Hand-over note after the visit to the drive maker

The customer builds servo drives for small packaging and assembly machines and wants its own AC servo motor to sell with them. It has its own production lines and toolroom and will make 20,000 a year. Tooling is acceptable if it pays back at that volume. The works cost should stay under 90 euros per motor.

Ratings:
- 400 W at 3000 rpm, 1.27 N m continuous and 3.8 N m peak. Short moves up to 6000 rpm.
- Shaft load 245 N radial, 17 mm in front of the mounting face, and 88 N axial either way.
- The drive runs on single-phase 100 V and gives 4.8 A continuous and 14.7 A peak.
- Absolute position feedback, 23 bits a turn. Turns made with the power off must be counted without a battery. The drive supplies 5 V and reads one RS-485 pair.

It must fit existing machines and cables:
- 60 mm square flange, pilot 50 h7 by 3 mm high, four 4.5 mm holes on a 70 mm circle, screwed on from the motor's side with M4 cap screws.
- Shaft 14 h6, ending 30 mm from the mounting face, key 5 x 5 x 20 to DIN 6885 A, M5 thread 12 mm deep in the end.
- Two separate plugs on one side of the body, each held by four M2 screws: power on a 22 by 14.2 mm pattern, encoder on 16.8 by 8 mm.
- The housing is earthed through the power plug.

Room and surroundings:
- At most 150 mm long with the shaft, and 75 mm high over the sockets without plugs.
- At most 1.6 kg, because many ride on moving slides.
- 40 C air, bolted to an aluminium plate of 250 x 250 x 6 mm, insulation class F.
- IP67 with the plugs fitted. The shaft passage is exempt, as their machines shield it.

**Design reasoning**

400 W at 3000 rpm is 400 / 314 = 1.27 N m, so power and torque are one demand. The hard part is getting it out of a 60 mm square. The plate is only a modest heat sink, and an encoder has to live behind the winding.

**What the 60 mm square leaves for copper**

The M4 screws go in from the motor's side, so the body needs four recessed corners. With the recess walls 19.8 from the axis, the largest sensible round stator is 56 across. The frame is then 2 mm thick at the flats and about 1.7 at the recess roots. The tie bolts fit beside the recesses, with 1.25 mm between their holes and the bore.

I choose a stack 44.8 long and a rotor 33 across. Peak torque then asks for a shear of 3.8 / (2π × 0.0165² × 0.0448) = 50 kPa at the rotor's surface, and rated torque for 17 kPa. That is reasonable for strong magnets and a potted winding.

A one-piece stator sheet, wound by needle through slot openings, is the obvious core. But the needle needs a free lane in every slot. I split the core instead: a star of twelve teeth, joined at the bore by 0.35 mm bridges, and a separate yoke ring. Finished coils slide on from outside. Two coil sides of 24 turns of 0.8 wire put 24 mm² of copper in a slot of about 50 mm². The price is a second sheet and a joint in the magnetic path. The yoke therefore grips the tooth tips with 0.05 on the diameter, while its notches only guide the flanks with 0.02 of play.

Four coils make a phase: 96 turns of 0.114 m, or 0.37 ohm. At 4.8 A the hot copper loses 3 × 4.8² × 0.37 × 1.33 = 34 W. With iron, seals and magnets I estimate 50 W in all. Varnish alone would leave air between coils and frame, so epoxy fills the slots and joins the end turns to the frame all round.

The rotor has ten arc magnets of NdFeB on a laminated core, under a stainless sleeve 0.2 thick, with an air gap of 0.4. At 6000 rpm, 83 g of magnets at a radius of 14.7 mm pull with 480 N in total. That is 480 / 2π over 0.2 × 48.8 mm², or 8 MPa in the sleeve.

**Twenty-four wire ends and one plug**

Loose leads between coils and socket would need room and handwork. Each rear bobbin instead holds two pins that stand to the rear, and the power socket's four tails turn to stand the same way. One ring-shaped FR4 board drops over them all and is soldered in the open. It also carries the earth to a lug, which a screw draws against the rear bracket. The socket sits partly over the stack, so it costs little length.

**Holding the code disc still**

23 bits a turn points to an optical disc. A ring magnet on the same hub flips a pulse wire above the board, and each pulse powers the turn counter, so no battery is needed.

With the front bearing fixed, the difference in growth between aluminium frame and steel shaft would reach the read head: 68 mm × 9 × 10⁻⁶ × 78 K = 0.05 mm, plus the length tolerances of both. I fix the rear bearing, a 6001, and let the front one, a 6202, float on a wave washer. A retainer clamps the 6001's outer ring, and the encoder hub clamps its inner ring. The read head then stands 1.5 from the disc.

The radial load acts 23.5 mm ahead of the front bearing, and the bearings are 67.7 apart. The front one carries 245 × 91.2 / 67.7 = 330 N and the rear one 85 N. The shaft, of C45, sees most bending stress at the grinding relief under the front bearing's rear edge, about 18 MPa. At peak torque the key carries 3.8 / 0.007 = 543 N, or 18 MPa against the hub.

The washer is 0.55 thick and presses with 166 N. An inward push of 88 N brings the rear bearing to 254 N, against about 800 N of clamping. An outward pull works against the washer, which still gives 120 N when heat, play and tolerances have opened its room by 0.42. Its force goes with the cube of its thickness: at 0.5 it would press with 125 N and then keep only 90 N.

**Housing and tooling**

A steel housing of this shape, about 80 cm³, would add some 400 g and take the motor past 1.6 kg. So the housing is aluminium. An extruded frame would need its socket pad milled out of a higher profile. At 20,000 a year and 90 euros I prefer die casting in A380 for flange, frame and rear bracket, and machine only seats, joints, holes and the power socket's window. Four M3 bolts clamp the three together. At 0.7 N m each gives about 1170 N, and friction at a radius of 29 mm holds 4 × 1170 × 0.15 × 0.029 = 20 N m against the 3.8 of peak torque.

The sheets are stamped from M270-35A and bonded in the die. Bobbins and encoder holder are PPS-GF40, shaped so that their moulds need no slides. The cover, in PBT-GF30, needs one slide for the encoder plug's platform.

O-rings close the three housing joints. Each socket has a gasket that seals sideways in its window, so its squeeze does not push the socket out.

**Order of building**

Poles slide onto the star, then the warm yoke over the teeth, and the frame is shrunk over the yoke. Its fit of 0.08 falls to about 0.04 with the frame near 98 C. Socket, board and lug follow. The winding is tested before the resin goes in, because afterwards it can't be repaired.

The rear bracket goes on with its bearing and retainer. The rotor enters from the front between centres, since the front bearing is wider than the stator's bore. Its journal is pressed into the rear bearing while the inner ring stands on a tube, so the balls take no press force. Flange, tie bolts, earth screw and encoder follow. The disc is centred on the turning shaft and then bonded. Five leads with slack plug into the encoder board, so the cover comes off for service after four screws.

**Check against the brief**

- Torque: to be tested. I estimate 1.33 N m at 4.8 A and 3.95 at 14.7 A with hot magnets, only 4 to 5 percent in hand. If a sample falls short, stack, magnets and frame must be longer.
- Speed: 3000 rpm needs about 71 V of the 141 V link before load, to be tested with the torque. At 6000 rpm the motor's own voltage is 1.33 / 4.8 / 3 × 628 × √6 = 142 V. It gets there only if the drive weakens the field. Fewer turns would lower the voltage, but also the torque, which has only 4 to 5 percent to give. Can your drive weaken the field? Until you confirm it, 6000 rpm is missed. The current that weakening takes, and the torque it leaves for a short move, then have to be worked out from the winding's inductance and tested.
- Shaft load: strength met by calculation. The 18 MPa of bending and 6 of shear at peak torque make 21 together, or 63 if tripled for the relief's notch, against about 250 that C45 bears in rotating bending. Preload under an outward pull is to be tested. With the shaft pointing down, the rotor's own weight adds about 4 N to the pull, and a moving slide another 8 N, if I assume that it accelerates at 2 g along the shaft. Against these 88 + 4 + 8 = 100 N the washer gives 120 N in its widest room, so at worst 20 N is left on the rear bearing. With the 90 N of a 0.5 washer the rotor could shift by the bearing's play. The price is bearing life. With full radial load and inward push all the time, the rear bearing sees about 415 N equivalent: (5100 / 415)³ million turns, or 10,300 h at 3000 rpm, where the thinner washer would allow 14,500 h.
- Heat: to be tested. I estimate 58 K rise at the frame and 66 K in the winding, within class F's 105 K. The encoder then stands near 95 C, so its parts must be 125 C grades. The winding has no sensor, and overload protection rests with the drive. At 98 C the frame burns at a touch, so the machine must guard the motor, and a hot-surface sign on top of the frame, in front of the power socket, warns whoever opens that guard. Do your machines have the guard, and your drive an overload trip? Both hazards stay open until you confirm it.
- Position feedback: the disc has tracks for 23 bits. Resolution through the read head, accuracy and counting with the power off are to be tested.
- Supply and earth: the leads for 5 V and RS-485 are provided, and the earth path is complete. Its resistance is to be tested. The encoder board's regulator, turn counter and RS-485 driver aren't in the model yet and must be chosen and placed.
- Flange, shaft and plug patterns: met. The pilot is 49.99 × 3 (h7), with four 4.5 holes on 70; the shaft is 13.995 × 30 (h6), with its key and M5 × 12; the plug screws sit on 22 × 14.2 and 16.8 × 8. An M4 head needs 3.5 beside its axis and has over 4.
- Size: met, 135.5 long of 150 and 66.3 high of 75.
- Mass: met, 1.4 kg of 1.6.
- IP67: to be tested. The shaft passage is an open gap of 0.3.
- Cost: not costed. Parts, labour and tooling spread over 20,000 a year must be summed against the 90 euros before release. Cast housings, moulds with few slides, standard bearings and the single connection board serve it.

The model that follows has no winding that reaches 6000 rpm without field weakening, so we need your answer on that before you release it, and also on the guard and the overload trip.

design.py (build123d, millimetres) builds the pieces and their assembly, and ends with product, the parts list, where each made piece names the folder of its shop programs. Its other words: bodies: what moves as one, the first standing still; joins: how the copies of a body hold; joints: a tree, each at 0 in the pose drawn; flexible: thin and springy; cables: drawn only; order: each copy with the way it comes from, and how far; show: about six seconds of the product at work; stands: false if it is held, hung or bolted down; mounted: what a wall, door or bench holds; in_place: wound, tied or threaded where it sits; carries: the load of its use; yearly: how many are made in a year; spec: the ratings, loads, sizes and flows of such a product; drives: what moves each axis; tools: tool points with their payload; tolerances: datums, sizes and fits that matter, by piece. Part 1 of 2:

FILE: design.py
"""AC servo motor: 400 W, 100 V, 3000 rpm, 60 mm flange, keyed shaft, batteryless absolute encoder.

Pieces are drawn with Z along the shaft toward the encoder and Y toward the sockets.
Sizes that end in _AT are stations: millimetres behind the mounting face.
"""
from math import cos, radians, sin, tan

from build123d import *


# Body outline, shared by flange, frame, rear bracket and cover
SQUARE = 60
RECESS, RECESS_LEAN, RECESS_R, EDGE_R = 19.8, 2, 4.5, 1.5
CAST_DRAFT, CORE_DRAFT, MOULD_DRAFT = 2, 3.5, 1
LEAD_IN = 0.5
BOLT_OUT, BOLT_SIDE, HEAD_ROOM, POCKET_EDGE_R = 26.5, 16, 3.3, 0.8
M2, M2_5, M3, M5 = 2, 2.5, 3, 5
M2_CLEAR, M2_5_CLEAR, M3_CLEAR = 2.4, 2.9, 3.4
TAP_DRILL = {M2: 1.6, M2_5: 2.05, M3: 2.5, M5: 4.2}

# Spigots and their O-ring grooves
SPIGOT_L, SPIGOT_PLAY, SPIGOT_WALL = 3.2, 0.03, 2.8
CORD, GROOVE_FROM, GROOVE_W, GROOVE_DEPTH = 1, 0.9, 1.4, 0.8
# The cover's moulded bore scatters more, so its spigot has more play and a thicker cord
COVER_SPIGOT_L, COVER_PLAY, COVER_CORD, COVER_GROOVE_W, COVER_GROOVE_DEPTH = 3.8, 0.2, 1.5, 2, 1.15

# Flange: 60 mm servo face, pilot 50 h7, four 4.5 holes on a 70 circle
EAR_T, FLANGE_T, EAR_R, EAR_ROOT_R, EAR_EDGE_R = 6, 8, 5.5, 0.7, 0.4
MOUNT_CIRCLE, MOUNT_HOLE = 70, 4.5
PILOT_D, PILOT_H = 49.99, 3
DISH_D, DISH_AT, SHAFT_HOLE = 43, -2.5, 15.6
WASHER_AT, FRONT_HUB_D, MOAT_AT = -0.7, 40.5, 3

# Frame and power socket
FRAME_L = 65.5
STATOR_D, SHRINK_FIT, STOP_D, STOP_W, STOP_RAMP = 56, 0.08, 55, 1, 1.5
PAD_FROM, PAD_TO, PAD_FAR, PAD_H, PAD_R, PAD_NOSE_R = 52.8, 71, 8, 2, 0.8, 2
PAD_HOLES_X, PAD_HOLES_AT = (-16.2, 5.8), (54.7, 68.9)
PAD_SINK, PAD_ROOT_R = 2.8, 0.5
PAD_THREAD, PAD_DRILL = 2.7, 3.4
POWER_X, POWER_AT, POWER_SIZE, POWER_H = -6.4, 63, (11.6, 15), 4.3
BLADE_PITCH, BLADE_ROWS, BLADE_W, BLADE_T = 3.4, 5.2, 2.4, 0.6
POWER_WINDOW, BLADE_ROOT = (10.8, 14.2), 1
ANCHOR_X, ANCHOR_NECK, ANCHOR_FOOT, ANCHOR_L, ANCHOR_H = -1.5, 3, 4.6, 10, 0.9
TAIL_D, TAIL_AT, TAIL_END, TAIL_STRAIGHT, EARTH_TAIL_SIDE = 0.8, 66.1, 68, 3.4, -5.5
SCREW_RELIEF = 2
HOT_SIGN, HOT_SIGN_T, HOT_SIGN_R, HOT_SIGN_AT = 25, 0.2, 1.5, 30  # on the flat before the socket pad, where it adds no height

# Each socket's spigot seals sideways in its window, so that the gasket does not push it out
WINDOW_R, WINDOW_LEAD_IN, SOCKET_SPIGOT, SOCKET_PLAY, SOCKET_FLOOR = 1.2, 0.25, 2.8, 0.1, 0.6
GASKET_W, GASKET_T, GASKET_EDGE = 1, 1.1, 0.2
GASKET_GROOVE_FROM, GASKET_GROOVE_W, GASKET_GROOVE_DEPTH = 0.5, 1.7, 0.8

# Rear bracket
BRACKET_T, BOLT_SEAT = 4.5, 2.8
WEB_T, REAR_HUB_D, LIP_T, LIP_BORE = 4, 31.6, 2, 23
COVER_BORE, HOLDER_BORE = 51, 42.4
EARTH_HOLE, EARTH_SEAT_D, LOCK_WASHER_T = 4, 7, 0.4

# Earth lug: it stands in the connection board, between two coils, and reaches up to the bracket
LUG_T, LUG_SPAN, LUG_LEGS, LUG_LEG_W, LUG_SCREW = 0.8, (17.4, 23), (18.9, 21.9), 1, (3.8, 19.6)
LUG_COLLAR_D, LUG_THREAD = 4.2, 2.4
LUG_FLOAT = 0.8  # room under its foot, so that its height is set from the frame's end and not by the board

# Encoder cover and its socket
BASE_T, COVER_L, CAP_D, CAP_R, CAP_ROOT_R, COVER_WALL = 8, 27.5, 48, 4.5, 2, 2
LABEL_D, LABEL_DEPTH, COVER_EDGE_R = 26, 1.2, 0.3
BAND_H, BAND_TO, BAND_ARC, BAND_RAMP_ARC, BAND_BLEND = 0.4, 17, 58, 4, 3
SEAM_W, SEAM_STEP = 21, 0.1
HEAD_RELIEF, SCREW_SEAT = 2, 7
SKIRT_WALL, SLOT_L, SLOT_DEPTH, PLATFORM_UNDERSIDE = 1.4, 23, 4.6, 21.5
LIMITER_D, LIMITER_BORE = 3.5, 2.7
PLATFORM_Y, PLATFORM_W, PLATFORM_FROM, PLATFORM_TO, PLATFORM_R, PLATFORM_ROOT_R = 25.5, 12.4, 6, 27, 1.2, 0.8
SHOULDER_W, SHOULDER_TO, PLUG_ROOM = 14.4, 14.8, 13.4
INSERT_X, INSERT_Z, INSERT_D, INSERT_L, GUIDE_HOLE = 4, (8, 24.8), 3, 2.5, 1.8
SIGNAL_Z, SIGNAL_SIZE, SIGNAL_H = 17, (10, 7.4), 5.2
SIGNAL_WINDOW, SIGNAL_PITCH, SIGNAL_PIN_H, SIGNAL_TAIL_L = (8.8, 6.2), 1, 3.7, 3.2
LATCH_SPAN, LATCH_POST, LATCH_T, LATCH_L, LATCH_CATCH, LATCH_DEPTH = (-1.4, 3), (1.1, 2.1), 0.6, 6, 0.4, 4.2

# Stator: a star of teeth inside a yoke ring. Each stack is built to within half a sheet of its length
TEETH, SHEETS, SHEET_T, STACK_AT = 12, 128, 0.35, 17.2
STATOR_BORE, BRIDGE_T, BRIDGE_W, TOOTH_W, SHOE_W = 33.8, 0.35, 2.4, 4.4, 5.2
TOOTH_ROOT, YOKE_FLAT, TOOTH_TIP, TOOTH_FIT, PUNCH_R = 17.75, 24.8, 25.3, 0.05, 0.25
TOOTH_PLAY = 0.02  # the yoke grips the teeth by their tips, and its notches only guide their flanks
CLOCK_GROOVE_D, CLOCK_GROOVE_DEPTH = 1.6, 0.4

# Poles: two moulded ends and a paper liner carry each coil, and slide onto a tooth together
BOBBIN_SEAT, BOBBIN_H, BOBBIN_WALL, BOBBIN_R, SIDE_PLAY, END_PLAY = 17.8, 6.9, 0.9, 0.8, 0.1, 0.5
CHEEK_H, CHEEK_LEAD_IN, INNER_CHEEK_W, OUTER_CHEEK_W = 3, 0.3, 7.2, 12.8
LINER_T, LINER_OVER, LINER_GAP, COIL_WIRE, END_TURN = 0.13, 2.2, 0.05, 0.8, 3.2
POST_W, PIN_R, PIN_ANGLE, PIN_W, PIN_HOLE, PIN_DEPTH, PIN_L = 2.2, 26, 7.5, 0.75, 1, 2.2, 5.5
PIN_SHOULDER_H, PIN_SHOULDER_W, PIN_SHOULDER_T = 3.8, 1.9, 0.4

# Connection board and the resin that covers it
RING_BOARD_D, RING_BOARD_BORE, RING_BOARD_T, PIN_DRILL = 55, 34.6, 1, 1.5
TAIL_R, TAIL_ANGLES, TAIL_DRILL = 26.1, {"W": 0, "U": 11.8, "V": 18.2, "PE": 29.5}, 1.4
POTTING_FRONT_AT, POTTING_REAR_AT, POTTING_BORE, BEARING_ROOM = 11.6, 69, 34, 0.5

# Rotor
POLES, CORE_D, RIB_W, RIB_H, CORE_HOLE, CORE_HOLE_R = 10, 26.3, 0.6, 0.6, 2.2, 10.6
MAGNET_ARC, MAGNET_T, MAGNET_L, GLUE = 32.5, 3, 44.4, 0.05
ROTOR_D, SLEEVE_T, END_PLATE_T, END_PLATE_EDGE = 33, 0.2, 2, 0.25
CORE_BORE, CORE_FIT, CORE_SEAT_BAND = 16, 0.03, [-0.002, 0.006]  # H7/s5, for core and end plates
TANG_W, TANG_H, TANG_PLAY = 2.9, 0.7, 0.1  # each sheet's tang keys it to the shaft as well

# Shaft: end 14 h6 x 30, parallel key 5 x 5 x 20 to DIN 6885 A, M5 x 12 in the end
SHAFT_D, SHAFT_OUT, COLLAR_D, NECK_D = 13.995, 30, 19, 14.2
SHAFT_STEP_AT, SHAFT_STEP_EDGE = -4, 0.1  # a hub stops on this step, 1 clear of the pilot
KEY_W, KEY_L, KEY_AT, KEYWAY_DEPTH, KEYWAY_W = 5, 20, -17, 3, 4.97
END_THREAD, END_DRILL, STUB_THREAD, STUB_DRILL = 12, 15, 8, 10
STUB_D, STUB_L, JOURNAL_FIT, JOURNAL_SHORT = 7.99, 5, 0.01, 0.2
RELIEF_W, RELIEF_DEPTH, SHAFT_LEAD_IN = 1, 0.2, 0.4

# Bearings as bore, outside, width and inner ring, with washer and retainer
FRONT_BEARING, REAR_BEARING, FRONT_BEARING_AT = (15, 35, 11, 21.4), (12, 28, 8, 17.1), 1
REAR_SEAT_FIT, REAR_PROUD = 0.01, 0.2  # the rear ring is pressed in and stands proud, so the retainer clamps it
WAVES, WAVE_OUT, WAVE_IN, WAVE_T, WAVE_PRESS = 3, 34.4, 27, 0.55, 0.1
RETAINER_T, RETAINER_D, RETAINER_BORE, RETAINER_SCREW_R, RETAINER_EAR_R = 2, 30, 20, 17.5, 3.5

# Encoder
HUB_D, HUB_SEAT, HUB_STEP, HUB_L = 15, 9.75, 11.3, 12.8
HUB_BORE, HUB_BORE_L, HUB_SCREW_SEAT, HUB_HEAD_BORE, HUB_LEAD_IN = 8, 5.5, 8.5, 6, 0.3
DISC_D, DISC_BORE, DISC_T, TRACK_R = 28, 10, 1, 11.5
DISC_PLAY = 0.2  # room to centre the track on the turning shaft
COUNT_MAGNET_D, COUNT_MAGNET_BORE, COUNT_MAGNET_T = 15, 8, 1.5  # 15 mT along the pulse wire
HOLDER_H, HOLDER_WALL, HOLDER_PLAY, DECK_FROM, DECK_HOLE, NOTCH_W, NOTCH_H = 13.5, 1.5, 0.2, 5, 16, 9, 4
HOLDER_DRAFT, HOLDER_BLEND, PILLAR_BLEND, NOTCH_LEAN = 0.8, HOLDER_WALL / 2, 1, 5
PILLAR_R, PILLAR_D, PILLAR_ANGLES = 17.8, 4.8, (55, 125, 270)
PEG_R, PEG_ANGLES, PEG_BOSS_D, PEG_D, PEG_HOLE, PEG_L, FOOT_PEG_D = 18.6, (35, 215), 3.2, 1.5, 1.6, 1.5, 1.9
ENCODER_BOARD_D, BOARD_T, BOARD_HOLE = 41, 1.6, 2.2
RECEIVER_SIZE, PULSE_COIL_SIZE = (5, 4, 1), (14, 4.5, 4.5)
HEADER_SIZE, HEADER_Y, PLUG_SIZE, PLUG_GRIP, HEADER_FLOOR = (7, 2.9, 4.2), -11.5, (5.6, 1.7, 4), 0.04, 1

# Stations and sizes that follow
HALF = SQUARE / 2
FRONT_HUB_AT = FLANGE_T + SPIGOT_L
BRACKET_AT = FLANGE_T + FRAME_L
COVER_AT = BRACKET_AT + BRACKET_T
HUB_AT = COVER_AT + REAR_PROUD
REAR_BEARING_AT = HUB_AT - REAR_BEARING[2]
STACK_L = SHEETS * SHEET_T
STACK_END = STACK_AT + STACK_L
CORE_SEAT_END = STACK_END + END_PLATE_T + 2 * LEAD_IN
POLE_L = STACK_L + END_PLAY
PIN_AT = STACK_END + CHEEK_H - PIN_DEPTH
RING_BOARD_AT = PIN_AT + PIN_SHOULDER_H
LUG_AT = RING_BOARD_AT + RING_BOARD_T + LUG_FLOAT
LUG_H = COVER_AT - WEB_T - LUG_AT
ENCODER_BOARD_AT = COVER_AT + HOLDER_H
PAD_Y = HALF + PAD_H
NOSE_W = TOOTH_W + 2 * SIDE_PLAY
SLOT_ANGLE = 180 / TEETH
SLEEVE_BORE = ROTOR_D - 2 * SLEEVE_T
DECK_TO = DECK_FROM + HOLDER_WALL
HOLDER_R = (HOLDER_BORE - HOLDER_PLAY) / 2
COVER_SPIGOT = (COVER_SPIGOT_L, COVER_PLAY, COVER_GROOVE_W, COVER_GROOVE_DEPTH)
UPWARD = Plane.ZX  # sketches on it have x along the shaft, y across, and look at the socket face


def polar(r, angle):
    return r * cos(radians(angle)), r * sin(radians(angle))


def turned(x, y, angle):
    a = radians(angle)
    return x * cos(a) - y * sin(a), x * sin(a) + y * cos(a)


def slope(length, angle):
    return length * tan(radians(angle))


# Each corner has a tie bolt on one side of its recess and a cover screw on the other.
TIE_BOLTS = [turned(BOLT_SIDE, BOLT_OUT, 90 * k) for k in range(4)]
COVER_SCREWS = [turned(BOLT_OUT, BOLT_SIDE, 90 * k) for k in range(4)]
MOUNT_HOLES = [polar(MOUNT_CIRCLE / 2, 45 + 90 * k) for k in range(4)]
RETAINER_SCREWS = [(RETAINER_SCREW_R, 0), (-RETAINER_SCREW_R, 0)]
PILLARS = [polar(PILLAR_R, angle) for angle in PILLAR_ANGLES]
PEGS = [polar(PEG_R, angle) for angle in PEG_ANGLES]
EARTH_POINT = turned(*LUG_SCREW, SLOT_ANGLE)
LUG_PADS = [turned(0, r, SLOT_ANGLE) for r in LUG_LEGS]
PAD_HOLES = [(at - FLANGE_T, x) for at in PAD_HOLES_AT for x in PAD_HOLES_X]
INSERTS = [(z, side * INSERT_X) for z in INSERT_Z for side in (-1, 1)]
TOOTH_ANGLES = [360 / TEETH * k for k in range(TEETH)]
PINS = [turned(0, PIN_R, tooth + side * PIN_ANGLE) for tooth in TOOTH_ANGLES for side in (-1, 1)]
PIN_X, PIN_Y = polar(PIN_R, 90 - PIN_ANGLE)
TAIL_PADS = {net: turned(0, TAIL_R, angle) for net, angle in TAIL_ANGLES.items()}
CLOCK_GROOVE = (0, (STATOR_D + CLOCK_GROOVE_D) / 2 - CLOCK_GROOVE_DEPTH)
CORE_HOLES = [polar(CORE_HOLE_R, 90 + 720 / POLES * k) for k in range(POLES // 2)]
BLADES = [(row * BLADE_ROWS / 2, k * BLADE_PITCH) for row in (-1, 1) for k in (1, 0, -1)]
WIRED_BLADES = dict(zip(("PE", "W", "U", "V"), BLADES[2:]))
POLE_PLACES = [Rot(0, 0, angle) * Pos(0, BOBBIN_SEAT, STACK_END - POLE_L / 2) for angle in TOOTH_ANGLES]
REAR_OF_POLE, FRONT_OF_POLE = Pos(0, 0, POLE_L / 2), Rot(0, 180, 0) * Pos(0, 0, POLE_L / 2)
LUG_PLACE = Rot(0, 0, SLOT_ANGLE) * Pos(0, LUG_SCREW[1], LUG_AT)
SIGNAL_PINS = [k * SIGNAL_PITCH for k in range(-2, 3)]
ON_BASE = (Align.CENTER, Align.CENTER, Align.MIN)
UNDER_TOP = (Align.CENTER, Align.CENTER, Align.MAX)


def section(points):
    """A half section through the shaft's axis, from corners (radius, z) or (radius, z, fillet)."""
    with BuildSketch(Plane.XZ) as sketch:
        Polygon(*[point[:2] for point in points], align=None)
        for r, z, blend in (point for point in points if len(point) == 3):
            fillet(sketch.vertices().sort_by_distance((r, z, 0))[0], blend)
    return sketch.sketch


def drafted(sketch, amount, angle):
    """An extrusion whose sides lean in by angle as they leave the sketch."""
    prisms = []
    for face in sketch.faces():
        way = face.normal_at() * (1 if amount > 0 else -1)
        prism = Solid.extrude(face, way * abs(amount))
        sides = [side for side in prism.faces() if abs(side.normal_at().dot(way)) < 0.5]
        prisms.append(prism.draft(sides, Plane(face.center(), z_dir=way), angle))
    return prisms


def body_outline():
    """The square with four recessed corners, which leave room for the mounting screws."""
    mouth = RECESS - slope(HALF - RECESS, RECESS_LEAN)
    corner = [(HALF, mouth), (RECESS, RECESS), (mouth, HALF)]
    with BuildSketch() as outline:
        Polygon(*[turned(*point, 90 * k) for k in range(4) for point in corner], align=None)
        fillet(outline.vertices().sort_by_distance((0, 0, 0))[:4], RECESS_R)
        fillet(outline.vertices().sort_by_distance((0, 0, 0))[-8:], EDGE_R)
    return outline.sketch


def head_pockets(screws):
    """Room for four screw heads, each open toward its corner."""
    size = 4 * HEAD_ROOM
    with BuildSketch() as pockets:
        with Locations(*[(x + HEAD_ROOM * x / abs(x), y + HEAD_ROOM * y / abs(y)) for x, y in screws]):
            RectangleRounded(size, size, HEAD_ROOM)
    return pockets.sketch


def level(builder, z):
    """The edges that lie in the plane z."""
    return builder.edges().filter_by(lambda edge: all(abs(edge.position_at(t).Z - z) < 0.001 for t in (0, 0.5, 1)))


def pocket_mouths(builder, z):
    """The upright edges, at height z, where the tie bolts' pockets open to the outside."""
    mouths = [turned(*mouth, 90 * k) for k in range(4) for mouth in ((BOLT_SIDE - HEAD_ROOM, HALF), (RECESS, BOLT_OUT - HEAD_ROOM))]
    return [min(builder.edges(), key=lambda edge: (edge.center() - Vector(*mouth, z)).length) for mouth in mouths]


def spigot(bore, face, way, length=SPIGOT_L, play=SPIGOT_PLAY, width=GROOVE_W, depth=GROOVE_DEPTH):
    """Outer corners of a spigot with its O-ring groove and lead-in, from the joint face outward."""
    r, root = (bore - play) / 2, bore / 2 - depth
    steps = [(r, 0), (r, GROOVE_FROM), (root, GROOVE_FROM), (root, GROOVE_FROM + width), (r, GROOVE_FROM + width),
             (r, length - LEAD_IN), (r - LEAD_IN / 2, length)]
    return [(radius, face + way * z) for radius, z in steps]


def window_outline(window, out=0.0):
    """A socket's window, grown all round by out."""
    with BuildSketch() as outline:
        RectangleRounded(window[0] + 2 * out, window[1] + 2 * out, WINDOW_R + out)
    return outline.sketch


def window_lead_in(face, window):
    """The chamfer round a window's mouth, as a cutter."""
    return drafted(face * window_outline(window, WINDOW_LEAD_IN), -2 * WINDOW_LEAD_IN, 45)


# Housing

def flange_moat():
    """The cored ring between the bearing hub and the spigot."""
    inner, outer, depth = FRONT_HUB_D / 2, STATOR_D / 2 - SPIGOT_WALL, FRONT_HUB_AT + 1 - MOAT_AT
    lean = slope(depth, CORE_DRAFT)
    return section([(inner + lean, MOAT_AT, 1), (outer - lean, MOAT_AT, 1), (outer, MOAT_AT + depth), (inner, MOAT_AT + depth)])


def flange_dish():
    """The shallow cored dish inside the pilot."""
    return section([(0, DISH_AT), (DISH_D / 2 - 1, DISH_AT, 1), (DISH_D / 2 + 1, DISH_AT - 2), (0, DISH_AT - 2)])


def flange_plate(stock=0.0):
    """Square plate with four ears, and the step that carries on the frame's outline. It is widest just under the ears' rounded edge."""
    step, widest = FLANGE_T - EAR_T + stock, EAR_T - EAR_EDGE_R
    with BuildPart() as plate:
        with BuildSketch(Plane.XY.offset(widest)) as square:
            RectangleRounded(SQUARE, SQUARE, EAR_R)
        with Locations((0, 0, EAR_T)):
            Cylinder(SQUARE, EAR_T + stock, align=UNDER_TOP)
            add(drafted(body_outline(), step, CAST_DRAFT))
        fillet(plate.faces().filter_by(Plane.XY).sort_by(Axis.Z)[1].inner_wires()[0].edges(), EAR_ROOT_R)
        add(drafted(square.sketch, FLANGE_T, CAST_DRAFT)[0] + drafted(square.sketch, -widest - stock, CAST_DRAFT)[0], mode=Mode.INTERSECT)
        fillet(level(plate, EAR_T).sort_by_distance((0, 0, 0))[-4:], EAR_EDGE_R)
    return plate.part


def make_flange():
    pilot, seat = PILOT_D / 2, FRONT_BEARING[1] / 2
    with BuildPart() as flange:
        add(flange_plate())
        revolve(section([(0, -PILOT_H), (pilot - LEAD_IN, -PILOT_H), (pilot, LEAD_IN - PILOT_H), (pilot, FLANGE_T),
                         *spigot(STATOR_D, FLANGE_T, 1), (0, FRONT_HUB_AT)]), Axis.Z)
        revolve(flange_moat(), Axis.Z, mode=Mode.SUBTRACT)
        revolve(flange_dish(), Axis.Z, mode=Mode.SUBTRACT)
        # Seat of the floating 6202 bearing and its wave washer
        revolve(section([(0, -PILOT_H), (SHAFT_HOLE / 2, -PILOT_H), (SHAFT_HOLE / 2, WASHER_AT), (seat, WASHER_AT),
                         (seat, FRONT_HUB_AT - LEAD_IN), (seat + LEAD_IN, FRONT_HUB_AT), (0, FRONT_HUB_AT)]), Axis.Z, mode=Mode.SUBTRACT)
        with Locations(Plane.XY.offset(EAR_T)), Locations(*MOUNT_HOLES):
            CounterSinkHole(MOUNT_HOLE / 2, MOUNT_HOLE / 2 + LEAD_IN, counter_sink_angle=90)
        with Locations(*TIE_BOLTS):
            Hole(M3 / 2)
    return flange.part


def frame_block(stock=0.0):
    """The frame's outside. The socket pad runs flush into the wall of one corner recess."""
    foot = HALF - 2 * EDGE_R
    near, length = slope(foot - RECESS, RECESS_LEAN) - RECESS, PAD_TO - PAD_FROM
    with BuildPart() as block:
        extrude(Pos(0, 0, -stock) * body_outline(), amount=FRAME_L + 2 * stock)
        with BuildSketch(UPWARD.offset(foot)) as pad:
            with Locations((PAD_FROM - FLANGE_T, near)):
                Rectangle(length, PAD_FAR - near, align=Align.MIN)
            nose = pad.vertices().group_by(Axis.X)[-1].sort_by(Axis.Y)[0]
            others = [v for v in pad.vertices() if v != nose]
            fillet(nose, PAD_NOSE_R)
            fillet(others, PAD_R)
        add(drafted(pad.sketch, PAD_Y - foot, RECESS_LEAN))
        on_face = block.edges().filter_by_position(Axis.Y, HALF - 0.01, HALF + 0.01)
        fillet([e for e in on_face if 0 < e.bounding_box().min.Z and e.bounding_box().max.Z < FRAME_L], PAD_ROOT_R)
    return block.part


def stator_stop(start):
    """Corners of the rib in the frame's bore on which the yoke stops. Behind it the bore opens again, clear of the live pins."""
    return [(STOP_D / 2, start), (STOP_D / 2, start + STOP_W), (STATOR_D / 2, start + STOP_W + STOP_RAMP)]


def make_frame():
    bore, shoulder = STATOR_D / 2, STACK_END - FLANGE_T
    socket = UPWARD.offset(PAD_Y).location * Pos(POWER_AT - FLANGE_T, POWER_X)
    with BuildPart() as frame:
        add(frame_block())
        # Shrink seat of the stator with its shoulder
        revolve(section([(0, 0), (bore + LEAD_IN, 0), (bore, LEAD_IN), (bore, shoulder), *stator_stop(shoulder),
                         (bore, FRAME_L - LEAD_IN), (bore + LEAD_IN, FRAME_L), (0, FRAME_L)]), Axis.Z, mode=Mode.SUBTRACT)
        with Locations(*TIE_BOLTS):
            Hole(M3_CLEAR / 2)
        with Locations(Plane.XY.offset(FRAME_L)), Locations(*COVER_SCREWS):
            Hole(M3_CLEAR / 2, SCREW_RELIEF)
        extrude(socket * window_outline(POWER_WINDOW), amount=-HALF / 2, mode=Mode.SUBTRACT)
        add(window_lead_in(socket, POWER_WINDOW), mode=Mode.SUBTRACT)
        with Locations(UPWARD.offset(PAD_Y)), Locations(*PAD_HOLES):
            CounterSinkHole(M2 / 2, PAD_SINK / 2, PAD_THREAD, counter_sink_angle=90)
            Hole(TAP_DRILL[M2] / 2, PAD_DRILL)
    return frame.part


def bracket_plate(stock=0.0):
    """The band that shows, with sunk seats for the tie bolts."""
    with BuildPart() as plate:
        add(drafted(body_outline(), BRACKET_T + stock, CAST_DRAFT))
        add(drafted(Pos(0, 0, BOLT_SEAT) * head_pockets(TIE_BOLTS), BRACKET_T, -CORE_DRAFT), mode=Mode.SUBTRACT)
        fillet(pocket_mouths(plate, (BOLT_SEAT + BRACKET_T + stock) / 2), POCKET_EDGE_R)
    return plate.part


def bracket_moat():
    """The cored ring round the bearing hub. The earth lug is drawn up against its floor."""
    inner, outer, floor = REAR_HUB_D / 2, STATOR_D / 2 - SPIGOT_WALL, BRACKET_T - WEB_T
    depth = REAR_BEARING[2] + LIP_T - WEB_T + 1
    lean = slope(depth, CORE_DRAFT)
    return section([(inner - lean / 2, floor - depth), (outer + lean, floor - depth), (outer, floor, 0.8), (inner + lean / 2, floor, 0.6)])


def make_rear_bracket():
    seat, pilot, top = (REAR_BEARING[1] - REAR_SEAT_FIT) / 2, HOLDER_BORE / 2, BRACKET_T + COVER_SPIGOT_L
    floor = REAR_BEARING_AT - BRACKET_AT
    nose = floor - LIP_T
    with BuildPart() as bracket:
        add(bracket_plate())
        revolve(section([(0, nose), (pilot, nose), (pilot, -SPIGOT_L), *spigot(STATOR_D, 0, -1)[::-1],
                         (pilot, 0), (pilot, BRACKET_T), *spigot(COVER_BORE, BRACKET_T, 1, *COVER_SPIGOT), (0, top)]), Axis.Z)
        revolve(bracket_moat(), Axis.Z, mode=Mode.SUBTRACT)
        # Seat of the fixed 6001 bearing, and the pilot bore of the encoder holder
        revolve(section([(0, nose), (LIP_BORE / 2, nose), (LIP_BORE / 2, floor), (seat, floor), (seat, BRACKET_T - LEAD_IN),
                         (seat + LEAD_IN, BRACKET_T), (pilot, BRACKET_T), (pilot, top - LEAD_IN), (pilot + LEAD_IN, top), (0, top)]),
                Axis.Z, mode=Mode.SUBTRACT)
        with Locations((*EARTH_POINT, top)):
            CounterBoreHole(EARTH_HOLE / 2, EARTH_SEAT_D / 2, COVER_SPIGOT_L)
        for places, d in ((TIE_BOLTS, M3_CLEAR), (COVER_SCREWS + RETAINER_SCREWS, M2_5), (PILLARS, M2), (PEGS[:1], TAP_DRILL[M2_5])):
            with Locations(*places):
                Hole(d / 2)
    return bracket.part


def cover_room():
    """The hollow of the cap, from the joint face to under the label recess."""
    inside = CAP_D / 2 - COVER_WALL + slope(BASE_T, MOULD_DRAFT)
    with BuildPart() as room:
        with BuildSketch():
            Circle(inside)
        extrude(amount=COVER_L - COVER_WALL, taper=MOULD_DRAFT)
        fillet(room.edges().sort_by(Axis.Z)[-1], CAP_R - COVER_WALL)
        with Locations((0, 0, COVER_L - COVER_WALL)):
            Cone(LABEL_D / 2 + 1, LABEL_D / 2 + 2, LABEL_DEPTH, align=UNDER_TOP, mode=Mode.SUBTRACT)
        # A flat under the platform keeps a sealed wall below the inserts
        with Locations(Pos(0, PLATFORM_UNDERSIDE, BASE_T) * Rot(0.6 * MOULD_DRAFT, 0, 0)):
            Box(CAP_D, COVER_WALL, 2 * COVER_L, align=(Align.CENTER, Align.MIN, Align.CENTER), mode=Mode.SUBTRACT)
    return room.part


def cover_base():
    """The recessed square, and the foot of the cap with a low band on each side that blends out above and below."""
    cap, plain_arc = CAP_D / 2, 180 - BAND_ARC - 2 * BAND_RAMP_ARC
    with BuildPart() as base:
        add(drafted(body_outline(), BASE_T, MOULD_DRAFT))
        fillet(level(base, BASE_T), COVER_EDGE_R)
        add(drafted(head_pockets(TIE_BOLTS), HEAD_RELIEF, MOULD_DRAFT), mode=Mode.SUBTRACT)
        fillet(pocket_mouths(base, HEAD_RELIEF / 2), POCKET_EDGE_R)
        with BuildSketch(Plane.XY.offset(BASE_T)) as foot:
            with BuildLine():
                for side in (0, 180):
                    band = CenterArc((0, 0), cap + BAND_H, side - BAND_ARC / 2, BAND_ARC)
                    plain = CenterArc((0, 0), cap, side + 90 - plain_arc / 2, plain_arc)
                    Line(band @ 1, plain @ 0)
                    Line(plain @ 1, -(band @ 0))
            make_face()
            fillet(foot.vertices(), BAND_BLEND)
        add(drafted(foot.sketch, BAND_TO - BASE_T, MOULD_DRAFT))
        fillet(base.faces().filter_by(Plane.XY).sort_by(Axis.Z)[-2].inner_wires()[0].edges(), CAP_ROOT_R)
    return base.part


def cover_cap():
    """The round cap, and the encoder plug's platform, which is wider at its root and blends into the cap."""
    foot = CAP_D / 2 - CAP_R - 1
    lean, start = slope(PLATFORM_Y - foot, MOULD_DRAFT), PLATFORM_FROM - PLATFORM_R
    with BuildPart() as cap:
        with BuildSketch():
            Circle(CAP_D / 2 + slope(BASE_T, MOULD_DRAFT))
        extrude(amount=COVER_L, taper=MOULD_DRAFT)
        fillet(level(cap, COVER_L), CAP_R)
        with BuildSketch(UPWARD.offset(foot)) as platform, Locations((start, 0)):
            for end, width, corner in ((PLATFORM_TO, PLATFORM_W, PLATFORM_R), (SHOULDER_TO, SHOULDER_W, PLATFORM_R / 2)):
                RectangleRounded(end + lean - start, width + 2 * lean, corner, align=(Align.MIN, Align.CENTER))
        add(drafted(platform.sketch, PLATFORM_Y - foot, MOULD_DRAFT))
        fillet(cap.edges(Select.NEW), PLATFORM_ROOT_R)
        with Locations((0, 0, COVER_L)):
            Cone(LABEL_D / 2 - 0.2, LABEL_D / 2, LABEL_DEPTH, align=UNDER_TOP, mode=Mode.SUBTRACT)
        fillet(level(cap, COVER_L).sort_by(SortBy.LENGTH)[0], COVER_EDGE_R)
    return cap.part


def make_encoder_cover():
    ceiling, top = BASE_T - COVER_WALL, UPWARD.offset(PLATFORM_Y)
    socket = top.location * Pos(SIGNAL_Z, 0)
    with BuildPart() as cover:
        add([cover_base(), cover_cap()])
        # The plug's room in the base, and the fine step that the mould's slide leaves above and behind it
        with BuildSketch(top) as room:
            with Locations((PLATFORM_FROM + BASE_T / 2, 0)):
                RectangleRounded(BASE_T + 0.2, PLUG_ROOM, PLATFORM_R)
            with Locations((BASE_T - SEAM_STEP, 0)):
                Rectangle(COVER_WALL, SEAM_W, align=(Align.MIN, Align.CENTER))
        add(drafted(room.sketch, HALF - PLATFORM_Y, -MOULD_DRAFT), mode=Mode.SUBTRACT)
        with Locations(Pos(0, HALF - SEAM_STEP, 0) * Rot(MOULD_DRAFT, 0, 0)):
            Box(SEAM_W, COVER_WALL, 3 * BASE_T, align=(Align.CENTER, Align.MIN, Align.CENTER), mode=Mode.SUBTRACT)
        # Inside: the bore that seals on the bracket, cored up to the base's wall except under the platform
        add(cover_room(), mode=Mode.SUBTRACT)
        Cone(COVER_BORE / 2 + slope(COVER_SPIGOT_L, MOULD_DRAFT), COVER_BORE / 2, COVER_SPIGOT_L + LEAD_IN, align=ON_BASE, mode=Mode.SUBTRACT)
        with BuildSketch(Plane.XY.offset(COVER_SPIGOT_L)) as coring:
            Circle(COVER_BORE / 2 - 0.2)
            with Locations((0, HALF)):
                Rectangle(PLUG_ROOM + 2 * COVER_WALL, HALF, mode=Mode.SUBTRACT)
        add(drafted(coring.sketch, ceiling - COVER_SPIGOT_L, MOULD_DRAFT), mode=Mode.SUBTRACT)
        Cone(COVER_BORE / 2 + LEAD_IN, COVER_BORE / 2 - LEAD_IN, 4 * LEAD_IN, align=ON_BASE, mode=Mode.SUBTRACT)
        with BuildSketch() as slots:
            Rectangle(SQUARE - 2 * SKIRT_WALL, SLOT_L)
            Rectangle(SLOT_L, SQUARE - 2 * SKIRT_WALL)
            Circle(COVER_BORE / 2 + SKIRT_WALL, mode=Mode.SUBTRACT)
        add(drafted(slots.sketch, SLOT_DEPTH, MOULD_DRAFT), mode=Mode.SUBTRACT)
        # Coring behind the tie bolts' heads, and seats and holes of the cover's own screws
        add(drafted(Pos(0, 0, SCREW_SEAT) * head_pockets(COVER_SCREWS), BASE_T, -MOULD_DRAFT), mode=Mode.SUBTRACT)
        with Locations(*TIE_BOLTS):
            Cone(M3_CLEAR / 2 + slope(ceiling, MOULD_DRAFT), M3_CLEAR / 2, ceiling, align=ON_BASE, mode=Mode.SUBTRACT)
        with Locations(*COVER_SCREWS):
            Hole(LIMITER_D / 2)
        # Socket window with its lead-in, insert holes and the plug's guide hole
        add(drafted(socket * window_outline(SIGNAL_WINDOW), -CAP_R - 1, MOULD_DRAFT / 2), mode=Mode.SUBTRACT)
        add(window_lead_in(socket, SIGNAL_WINDOW), mode=Mode.SUBTRACT)
        with Locations(top):
            with Locations(*INSERTS):
                Hole(INSERT_D / 2, INSERT_L + 0.4)
            with Locations((INSERT_Z[1], 0)):
                Hole(GUIDE_HOLE / 2, INSERT_L)
    return cover.part


def socket_gasket(window):
    """Drawn free; the window squeezes it by a fifth into its groove."""
    out = (GASKET_W - GASKET_GROOVE_DEPTH) / 2
    with BuildPart() as gasket:
        extrude(window_outline(window, out), amount=GASKET_T)
        chamfer(gasket.edges().filter_by(Plane.XY), GASKET_EDGE)
        extrude(window_outline(window, out - GASKET_W), amount=GASKET_T, mode=Mode.SUBTRACT)
    return gasket.part


def make_power_gasket():
    return socket_gasket(POWER_WINDOW)


def make_signal_gasket():
    return socket_gasket(SIGNAL_WINDOW)


# Stator

def slot_floor():
    """From one tooth's shoe down over the bridge, which saturates, and up to the next shoe."""
    bridge = [turned(side * BRIDGE_W / 2, STATOR_BORE / 2 + BRIDGE_T, SLOT_ANGLE) for side in (1, -1)]
    return [(-SHOE_W / 2, TOOTH_ROOT), *bridge, turned(SHOE_W / 2, TOOTH_ROOT, 2 * SLOT_ANGLE)]


def star_corners():
    """Twelve teeth, joined at the bore."""
    w, tip = TOOTH_W / 2, TOOTH_TIP + TOOTH_FIT / 2
    tooth = [(w, TOOTH_ROOT), (w, tip), (-w, tip), (-w, TOOTH_ROOT), *slot_floor()]
    return [turned(*point, angle) for angle in TOOTH_ANGLES for point in tooth]


def yoke_corners():
    """Twelve flats, each with a notch that takes a tooth."""
    w = (TOOTH_W + TOOTH_PLAY) / 2
    flat = [(w, YOKE_FLAT), (w, TOOTH_TIP), (-w, TOOTH_TIP), (-w, YOKE_FLAT), (-slope(YOKE_FLAT, SLOT_ANGLE), YOKE_FLAT)]
    return [turned(*point, angle) for angle in TOOTH_ANGLES for point in flat]


def punched(corners):
    with BuildSketch() as outline:
        Polygon(*corners, align=None)
        fillet(outline.vertices(), PUNCH_R - 0.01)
    return outline.sketch


def make_star_lamination():
    with BuildPart() as star:
        extrude(punched(star_corners()), amount=SHEET_T)
        Hole(STATOR_BORE / 2)
    return star.part


def make_yoke_lamination():
    with BuildPart() as yoke:
        with BuildSketch():
            Circle((STATOR_D + SHRINK_FIT) / 2)
            add(punched(yoke_corners()), mode=Mode.SUBTRACT)
            with Locations(CLOCK_GROOVE):  # a blade through the socket's window clocks the core while the frame shrinks on
                Circle(CLOCK_GROOVE_D / 2, mode=Mode.SUBTRACT)
        extrude(amount=SHEET_T)
    return yoke.part


# In the pieces of a pole Y runs up the tooth from the bobbin's seat. Z = 0 is a bobbin's foot, and the middle of coil and liner.

def round_tooth(out):
    """The outline that keeps the distance out from both bobbins' noses."""
    with BuildSketch() as outline:
        RectangleRounded(POLE_L + 2 * (BOBBIN_WALL + out), NOSE_W + 2 * out, BOBBIN_R + out)
    return outline.sketch


def slot_side(height, gap):
    """How far from the tooth's middle a face lies that keeps gap from the middle of the slot."""
    return slope(BOBBIN_SEAT + height, SLOT_ANGLE) - gap / cos(radians(SLOT_ANGLE))


def make_bobbin_end():
    """The nose that the wire turns round, and a cheek that keeps it from the bore. The yoke passes over it."""
    with BuildPart() as end:
        with BuildSketch():
            Rectangle(INNER_CHEEK_W, BOBBIN_H, align=(Align.CENTER, Align.MAX))
            with Locations((0, -BOBBIN_SEAT)):
                Circle(POTTING_BORE / 2, mode=Mode.SUBTRACT)
        extrude(amount=CHEEK_H)
        chamfer(end.edges().filter_by(GeomType.CIRCLE).sort_by(Axis.Z)[0], CHEEK_LEAD_IN)  # leads it onto the tooth
        with BuildSketch(UPWARD) as nose:
            Rectangle(BOBBIN_WALL, NOSE_W, align=(Align.MIN, Align.CENTER))
            fillet(nose.vertices().group_by(Axis.X)[-1], BOBBIN_R)
        extrude(amount=BOBBIN_H)
    return end.part


def make_bobbin():
    """The rear end adds an outer cheek with two pin posts."""
    posts, above = [(side * PIN_X, BOBBIN_H) for side in (-1, 1)], (Align.CENTER, Align.MIN)
    with BuildPart() as bobbin:
        add(make_bobbin_end())
        with BuildSketch():
            with Locations((0, BOBBIN_H)):
                Rectangle(OUTER_CHEEK_W, BOBBIN_WALL, align=above)
            with Locations(*posts):
                Rectangle(POST_W, PIN_Y + POST_W / 2 - BOBBIN_SEAT - BOBBIN_H, align=above)
        extrude(amount=CHEEK_H)
        with Locations(*[(x, PIN_Y - BOBBIN_SEAT, CHEEK_H) for x, _ in posts]):
            Hole(PIN_HOLE / 2, PIN_DEPTH)
    return bobbin.part


def make_slot_liner():
    """Paper round the tooth, its flaps folded shut over each side of the coil: against shoe, yoke and the next coil. Drawn without its laps"""
    with BuildPart() as liner:
        with BuildSketch():
            for inset, mode in ((0, Mode.ADD), (LINER_T, Mode.SUBTRACT)):
                side = [(slot_side(height, LINER_GAP + inset), height) for height in (inset, BOBBIN_H - inset)]
                Polygon(*side, *[(-x, y) for x, y in side[::-1]], align=None, mode=mode)
            Rectangle(NOSE_W, 4 * BOBBIN_H, mode=Mode.SUBTRACT)
        extrude(amount=POLE_L / 2 + LINER_OVER, both=True)
        with BuildSketch(UPWARD):
            add(round_tooth(LINER_T))
            add(round_tooth(0), mode=Mode.SUBTRACT)
        extrude(amount=BOBBIN_H)
    return liner.part


def make_coil():
    """24 turns in layers of 7, 7, 7 and 3, thicker toward the yoke. Drawn as their envelope, with both ends at the pins"""
    top = BOBBIN_H - LINER_T
    depth, start = slot_side(top, LINER_GAP + LINER_T) - NOSE_W / 2, top - 1
    with BuildPart() as coil:
        add(drafted(UPWARD.offset(top) * round_tooth(depth), LINER_T - top, SLOT_ANGLE))
        Box(SQUARE, SQUARE, POLE_L + 2 * (BOBBIN_WALL + LINER_T + END_TURN), mode=Mode.INTERSECT)
        extrude(UPWARD * round_tooth(LINER_T), amount=BOBBIN_H, mode=Mode.SUBTRACT)
        with BuildSketch(UPWARD.offset(start)):
            with Locations((POLE_L / 2 + CHEEK_H + COIL_WIRE / 2 + 0.05, 0)), GridLocations(0, 2 * PIN_X - PIN_W - COIL_WIRE + 0.04, 1, 2):
                Circle(COIL_WIRE / 2)
        extrude(amount=PIN_Y + PIN_W / 2 - BOBBIN_SEAT - start)
    return coil.part


def make_terminal_pin():
    """The wire is wrapped under its shoulder. The board rests on the shoulder, so that its hole can leave 0.2 of play all round."""
    with BuildPart() as pin:
        Box(PIN_W, PIN_W, PIN_L, align=ON_BASE)
        chamfer(pin.edges().group_by(Axis.Z)[-1], 0.25)
        with Locations((0, 0, PIN_SHOULDER_H)):
            Box(PIN_SHOULDER_W, PIN_W, PIN_SHOULDER_T, align=UNDER_TOP)
    return pin.part


def make_potting():
    """Resin, poured under vacuum round a mandrel. It leads the winding's heat to the frame all round, covers the board and all live metal,
    and holds the power socket by its dovetail. Its films in the slots and between the wires are left out"""
    bore, rim, bearing = POTTING_BORE / 2, STATOR_D / 2, FRONT_BEARING[1] / 2 + BEARING_ROOM
    recess = FRONT_BEARING_AT + FRONT_BEARING[2] + BEARING_ROOM
    socket = Pos(POWER_X, PAD_Y, POWER_AT) * UPWARD.location
    pins = [Pos(side * PIN_X, PIN_Y - BOBBIN_SEAT, PIN_AT - STACK_END + POLE_L / 2) * make_terminal_pin() for side in (-1, 1)]
    pole = make_slot_liner() + [make_coil(), REAR_OF_POLE * make_bobbin(), FRONT_OF_POLE * make_bobbin_end(), *pins]
    with BuildPart() as potting:
        extrude(socket * Pos(0, 0, -SOCKET_SPIGOT) * window_outline(POWER_WINDOW), amount=-HALF / 4)
        Cylinder(rim + SHRINK_FIT / 2, STACK_END, align=ON_BASE, mode=Mode.SUBTRACT)
        revolve(section([(bore, recess), (bearing, recess), (bearing, POTTING_FRONT_AT), (rim, POTTING_FRONT_AT), (rim, STACK_AT), (bore, STACK_AT)]), Axis.Z)
        revolve(section([(bore, STACK_END), *stator_stop(STACK_END), (rim, POTTING_REAR_AT), (bore + LEAD_IN, POTTING_REAR_AT),
                         (bore, POTTING_REAR_AT - 2 * LEAD_IN)]), Axis.Z)
        with BuildSketch(Plane.XY.offset(STACK_AT)):
            with PolarLocations(0, TEETH):
                Polygon(*slot_floor()[::-1], (-slope(TOOTH_ROOT, SLOT_ANGLE), TOOTH_ROOT), align=None)
        extrude(amount=STACK_L)
        with Locations(*POLE_PLACES):
            add(pole, mode=Mode.SUBTRACT)
        with Locations(socket):
            add([socket_anchor(), *[power_tail(net) for net in TAIL_PADS]], mode=Mode.SUBTRACT)
        add([Pos(0, 0, RING_BOARD_AT) * ring(RING_BOARD_D, RING_BOARD_BORE, RING_BOARD_T), LUG_PLACE * make_earth_lug()], mode=Mode.SUBTRACT)
    return potting.part


def make_connection_board():
    with BuildPart() as board:
        with BuildSketch():
            Circle(RING_BOARD_D / 2)
            Circle(RING_BOARD_BORE / 2, mode=Mode.SUBTRACT)
            with Locations(*PINS, *LUG_PADS):
                Circle(PIN_DRILL / 2, mode=Mode.SUBTRACT)
            with Locations(*TAIL_PADS.values()):
                Circle(TAIL_DRILL / 2, mode=Mode.SUBTRACT)
        extrude(amount=RING_BOARD_T)
    return board.part


# Rotor

def shaft_steps():
    """Each diameter with its two stations, from the output end to the encoder."""
    front, collar_end = FRONT_BEARING_AT + FRONT_BEARING[2], STACK_AT - END_PLATE_T
    journal_end = HUB_AT - JOURNAL_SHORT
    return [(SHAFT_D, -SHAFT_OUT, SHAFT_STEP_AT), (FRONT_BEARING[0] + JOURNAL_FIT, SHAFT_STEP_AT, front), (COLLAR_D, front, collar_end),
            (CORE_BORE + CORE_FIT, collar_end, CORE_SEAT_END), (NECK_D, CORE_SEAT_END, REAR_BEARING_AT),
            (REAR_BEARING[0] + JOURNAL_FIT, REAR_BEARING_AT, journal_end), (STUB_D, journal_end, HUB_AT + STUB_L)]


def shaft_reliefs():
    """Run-outs for the grinding wheel at the shoulders, as diameter and front station."""
    end, front, _, core, _, rear, stub = shaft_steps()
    return [(d - 2 * RELIEF_DEPTH, z) for d, z in ((end[0], end[2] - RELIEF_W), (front[0], front[2] - RELIEF_W), core[:2], rear[:2], stub[:2])]


def make_shaft():
    steps, corners = shaft_steps(), []
    for k, (d, start, end) in enumerate(steps):
        lead = SHAFT_STEP_EDGE if start == SHAFT_STEP_AT or end == REAR_BEARING_AT else SHAFT_LEAD_IN  # the 6001 abuts on a face 14 across
        corners += [(d / 2 - lead, start), (d / 2, start + lead)] if k < 2 else [(d / 2, start)]
        corners += [(d / 2, end - lead), (d / 2 - lead, end)] if k > 2 else [(d / 2, end)]
    rear_end = steps[-1][2]
    with BuildPart() as shaft:
        revolve(section([(0, -SHAFT_OUT), *corners, (0, rear_end)]), Axis.Z)
        for d, z in shaft_reliefs():
            revolve(section([(d / 2, z), (d, z), (d, z + RELIEF_W), (d / 2, z + RELIEF_W)]), Axis.Z, mode=Mode.SUBTRACT)
        with BuildSketch(UPWARD.offset(SHAFT_D / 2 - KEYWAY_DEPTH)):
            with Locations((KEY_AT, 0)):
                SlotOverall(KEY_L, KEYWAY_W)  # 5 P9
        extrude(amount=KEY_W, mode=Mode.SUBTRACT)
        with BuildSketch(UPWARD.offset(CORE_BORE / 2 - TANG_H - TANG_PLAY)):
            with Locations(((STACK_AT + CORE_SEAT_END) / 2, 0)):
                SlotCenterToCenter(CORE_SEAT_END - STACK_AT, TANG_W + TANG_PLAY)
        extrude(amount=KEY_W, mode=Mode.SUBTRACT)
        # The countersinks of both threads are the centres on which it is ground.
        with Locations(Plane.XY.offset(rear_end)):
            CounterSinkHole(M3 / 2, M3 / 2 + LEAD_IN, STUB_THREAD, counter_sink_angle=60)
            Hole(TAP_DRILL[M3] / 2, STUB_DRILL)
        with Locations(Pos(0, 0, -SHAFT_OUT) * Rot(180, 0, 0)):
            CounterSinkHole(M5 / 2, M5 / 2 + LEAD_IN, END_THREAD, counter_sink_angle=60)
            Hole(TAP_DRILL[M5] / 2, END_DRILL)
    return shaft.part


def make_key():
    with BuildPart() as key:
        with BuildSketch():
            SlotOverall(KEY_L, KEY_W)
        extrude(amount=KEY_W)
        chamfer(key.edges().filter_by(Axis.Z, reverse=True), 0.25)
    return key.part


def make_rotor_lamination():
    with BuildPart() as lamination:
        with BuildSketch():
            Circle(CORE_D / 2)
            with PolarLocations(CORE_D / 2, POLES):  # ribs that space the magnets
                RectangleRounded(2 * RIB_H, RIB_W, PUNCH_R)
            Circle(CORE_BORE / 2, mode=Mode.SUBTRACT)
            with Locations((0, CORE_BORE / 2)):
                RectangleRounded(TANG_W, 2 * TANG_H, PUNCH_R)
            with Locations(*CORE_HOLES):
                Circle(CORE_HOLE / 2, mode=Mode.SUBTRACT)
        extrude(amount=SHEET_T)
    return lamination.part


def make_rotor_end_plate():
    with BuildPart() as plate:
        Cylinder(SLEEVE_BORE / 2 - GLUE, END_PLATE_T, align=ON_BASE)
        chamfer(plate.edges().filter_by(GeomType.CIRCLE), END_PLATE_EDGE)  # leads the sleeve on
        Hole(CORE_BORE / 2)
    return plate.part


def make_magnet():
    """It leaves 0.05 for glue on the core, 0.1 under the sleeve and 0.2 at each end."""
    inner = CORE_D / 2 + GLUE
    with BuildPart() as magnet:
        revolve(section([(inner, 0), (inner + MAGNET_T, 0), (inner + MAGNET_T, MAGNET_L), (inner, MAGNET_L)]), Axis.Z, MAGNET_ARC)
    return magnet.part


def ring(outside, bore, height):
    with BuildPart() as part:
        Cylinder(outside / 2, height, align=ON_BASE)
        Hole(bore / 2)
    return part.part


def make_magnet_sleeve():
    return ring(ROTOR_D, SLEEVE_BORE, STACK_L + 2 * END_PLATE_T)


def make_inner_ring(bore, outside, width, shoulder):
    return ring(shoulder, bore, width)


def make_outer_ring(bore, outside, width, shoulder):
    with BuildPart() as outer:
        Cylinder(outside / 2, width, align=ON_BASE)
        chamfer(outer.edges().filter_by(GeomType.CIRCLE), 0.3)
        Hole(shoulder / 2 + 0.25)
    return outer.part


def make_wave_washer():
    """Drawn a little into flange and bearing. Of its 166 N, 120 are left when play, heat and tolerances add 0.42 to its room; pull, rotor weight and slide take 100 N."""
    rise = FRONT_BEARING_AT - WASHER_AT + 2 * WAVE_PRESS - WAVE_T
    pitch = 360 // WAVES
    with BuildPart() as washer:
        for start in range(0, 360, pitch):
            rims = [Edge.make_spline([(*polar(d / 2, start + a), rise * (1 - cos(radians(WAVES * a))) / 2) for a in range(0, pitch + 1, 5)])
                    for d in (WAVE_IN, WAVE_OUT)]
            extrude(Face.make_surface_from_curves(*rims), amount=WAVE_T, dir=(0, 0, 1))
    return washer.part


def retainer_corners():
    """A diamond whose sides touch the ring and both ears, as corners with their radii."""
    r = RETAINER_D / 2
    c = (r - RETAINER_EAR_R) / RETAINER_SCREW_R
    long, short = r / c, r / (1 - c * c) ** 0.5
    return [(long, 0, RETAINER_EAR_R), (0, short, r), (-long, 0, RETAINER_EAR_R), (0, -short, r)]

def make_bearing_retainer():
    with BuildPart() as retainer:
        with BuildSketch() as outline:
            Polygon(*[corner[:2] for corner in retainer_corners()], align=None)
            for x, y, radius in retainer_corners():
                fillet(outline.vertices().sort_by_distance((x, y, 0))[0], radius)
        extrude(amount=RETAINER_T)
        Hole(RETAINER_BORE / 2)
        with Locations(*RETAINER_SCREWS):
            Hole(M2_5_CLEAR / 2)
    return retainer.part


# Encoder

def make_encoder_hub():
    bore, body, nose, lead = HUB_BORE / 2, HUB_D / 2, (DISC_BORE - DISC_PLAY) / 2, HUB_LEAD_IN
    collar, step = COUNT_MAGNET_BORE / 2 - GLUE, HUB_STEP
    with BuildPart() as hub:
        revolve(section([(bore + lead, 0), (body - lead, 0), (body, lead), (body, HUB_SEAT), (nose, HUB_SEAT), (nose, step - lead),
                         (nose - lead, step), (collar, step), (collar, HUB_L - lead), (collar - lead, HUB_L),
                         (HUB_HEAD_BORE / 2, HUB_L), (HUB_HEAD_BORE / 2, HUB_SCREW_SEAT), (M3_CLEAR / 2, HUB_SCREW_SEAT),
                         (M3_CLEAR / 2, HUB_BORE_L), (bore, HUB_BORE_L), (bore, lead)]), Axis.Z)
    return hub.part


def holder_notches():
    """Room for the retainer's ears and the earth screw. The sides lean, because the mould's halves shut along them."""
    with BuildPart() as notches:
        for x, y in (*RETAINER_SCREWS, EARTH_POINT):
            with BuildSketch(Plane((x, y, 0), x_dir=(-y, x, 0), z_dir=(x, y, 0)).offset(-NOTCH_W / 2)) as notch:
                Trapezoid(NOTCH_W, NOTCH_H, 90 - NOTCH_LEAN, align=(Align.CENTER, Align.MIN))
                fillet(notch.vertices().group_by(Axis.Y)[-1], HOLDER_BLEND)
            extrude(amount=HALF)
    return notches.part


def holder_room(floor, depth):
    """The hollow on one side of the deck. Wall, pillars and deck blend into each other."""
    with BuildPart() as room:
        with BuildSketch(Plane.XY.offset(floor)) as outline:
            Circle(HOLDER_R - HOLDER_WALL)
            for r, d, angles in ((PILLAR_R, PILLAR_D, PILLAR_ANGLES), (PEG_R, PEG_BOSS_D, PEG_ANGLES)):
                with Locations(*[Rot(0, 0, angle) * Pos(r, 0) for angle in angles]):
                    Circle(d / 2, mode=Mode.SUBTRACT)
            fillet(outline.vertices(), PILLAR_BLEND)
        add(drafted(outline.sketch, depth, -HOLDER_DRAFT))
        fillet(level(room, floor), HOLDER_BLEND)
    return room.part


def make_encoder_holder():
    """A tube that carries the board, with a deck that keeps bearing grease from the optics."""
    with BuildPart() as holder:
        Cone(HOLDER_R, HOLDER_R - slope(HOLDER_H, HOLDER_DRAFT), HOLDER_H, align=ON_BASE)
        add([holder_room(DECK_FROM, -DECK_FROM), holder_room(DECK_TO, HOLDER_H - DECK_TO)], mode=Mode.SUBTRACT)
        Hole(DECK_HOLE / 2)
        with Locations(*PILLARS):
            Cone(M2_CLEAR / 2, M2_CLEAR / 2 + slope(HOLDER_H, 0.6 * MOULD_DRAFT), HOLDER_H, align=ON_BASE, mode=Mode.SUBTRACT)
        add(holder_notches(), mode=Mode.SUBTRACT)
        # One peg clocks it on the bracket, and two place the board.
        with Locations(PEGS[0]):
            Cylinder(FOOT_PEG_D / 2, PEG_L, align=UNDER_TOP)
        with Locations(Plane.XY.offset(HOLDER_H)), Locations(*PEGS):
            Cylinder(PEG_D / 2, PEG_L, align=ON_BASE)
        ends = holder.edges().group_by(Axis.Z)
        chamfer(ends[0] + ends[-1], 0.3)
    return holder.part


def make_encoder_board():
    with BuildPart() as board:
        Cylinder(ENCODER_BOARD_D / 2, BOARD_T, align=ON_BASE)
        with Locations(*PILLARS):
            Hole(BOARD_HOLE / 2)
        with Locations(*PEGS):
            Hole(PEG_HOLE / 2)
    return board.part


def make_receiver():
    with BuildPart() as receiver:
        Box(*RECEIVER_SIZE, align=UNDER_TOP)
    return receiver.part


def make_pulse_coil():
    length, width, height = PULSE_COIL_SIZE
    with BuildPart() as coil:
        with GridLocations(length - 2, 0, 2, 1):
            Box(2, width, height, align=ON_BASE)
        with Locations((0, 0, height / 2)):
            Cylinder(width / 2 - 0.3, length - 2, rotation=(0, 90, 0))
    return coil.part


def lead_plug_outline(grip=0.0):
    with BuildSketch() as outline:
        Rectangle(PLUG_SIZE[0] + grip, PLUG_SIZE[1] + grip)
        with Locations((PLUG_SIZE[0] / 4, PLUG_SIZE[1] / 2)):  # the key
            Rectangle(0.8, 0.6)
    return outline.sketch


def make_lead_header():
    with BuildPart() as header:
        Box(*HEADER_SIZE, align=ON_BASE)
        extrude(Pos(0, 0, HEADER_FLOOR) * lead_plug_outline(), amount=HEADER_SIZE[2], mode=Mode.SUBTRACT)
        with Locations(*[(x, 0) for x in SIGNAL_PINS]):
            add(make_lead_contact(), mode=Mode.SUBTRACT)
    return header.part


def make_lead_contact():
    """A header pin with its solder foot and the plug's crimp contact on it, drawn as one"""
    with BuildPart() as contact:
        Box(0.5, 1.6, 0.2, align=ON_BASE)
        Box(0.5, 0.5, HEADER_FLOOR + PLUG_SIZE[2], align=ON_BASE)
    return contact.part


def make_lead_plug():
    with BuildPart() as plug:
        extrude(lead_plug_outline(PLUG_GRIP), amount=PLUG_SIZE[2])
        with Locations(*[(x, 0, -HEADER_FLOOR) for x in SIGNAL_PINS]):
            add(make_lead_contact(), mode=Mode.SUBTRACT)
    return plug.part


# Sockets: x along the shaft, z up from the face on which they stand

def socket_spigot(window):
    """Fills the window, with a groove for the gasket."""
    with BuildPart() as plug:
        extrude(window_outline(window, -SOCKET_PLAY), amount=-SOCKET_SPIGOT)
        chamfer(plug.edges().group_by(Axis.Z)[0], 0.2)
        with BuildSketch(Plane.XY.offset(-GASKET_GROOVE_FROM)):
            add(window_outline(window))
            add(window_outline(window, -GASKET_GROOVE_DEPTH), mode=Mode.SUBTRACT)
        extrude(amount=-GASKET_GROOVE_W, mode=Mode.SUBTRACT)
    return plug.part


def socket_anchor():
    """The dovetail under the power socket, round which the stator's resin sets."""
    half = [(ANCHOR_NECK / 2, -SOCKET_SPIGOT), (ANCHOR_FOOT / 2, -SOCKET_SPIGOT - ANCHOR_H)]
    with BuildPart() as anchor:
        with BuildSketch(Plane.XZ), Locations((ANCHOR_X, 0)):
            Polygon(*[(-x, z) for x, z in half], *half[::-1], align=None)
        extrude(amount=ANCHOR_L / 2, both=True)
    return anchor.part


def make_power_socket():
    length, width = POWER_SIZE
    with BuildPart() as socket:
        with BuildSketch():
            RectangleRounded(length, width, 0.5)
        extrude(amount=POWER_H)
        add([socket_spigot(POWER_WINDOW), socket_anchor()])
        with BuildSketch(Plane.XY.offset(POWER_H)):
            with GridLocations(BLADE_ROWS, 0, 2, 1):
                RectangleRounded(BLADE_ROWS - 1.2, width - 2.2, 0.3)
                with Locations((-BLADE_ROWS / 2 + 0.6, 0)):  # keyways
                    Rectangle(1, 1.2)
        extrude(amount=SOCKET_FLOOR - POWER_H, mode=Mode.SUBTRACT)
        with Locations(*BLADES):
            add(make_power_contact(), mode=Mode.SUBTRACT)
        add([power_tail(net) for net in TAIL_PADS], mode=Mode.SUBTRACT)
    return socket.part


def make_power_contact():
    with BuildPart() as contact:
        with Locations((0, 0, -BLADE_ROOT)):
            Box(BLADE_W, BLADE_T, BLADE_ROOT + POWER_H - 0.3, align=ON_BASE)
        chamfer(contact.edges().group_by(Axis.Z)[-1].filter_by(Axis.Y), 0.8)
    return contact.part
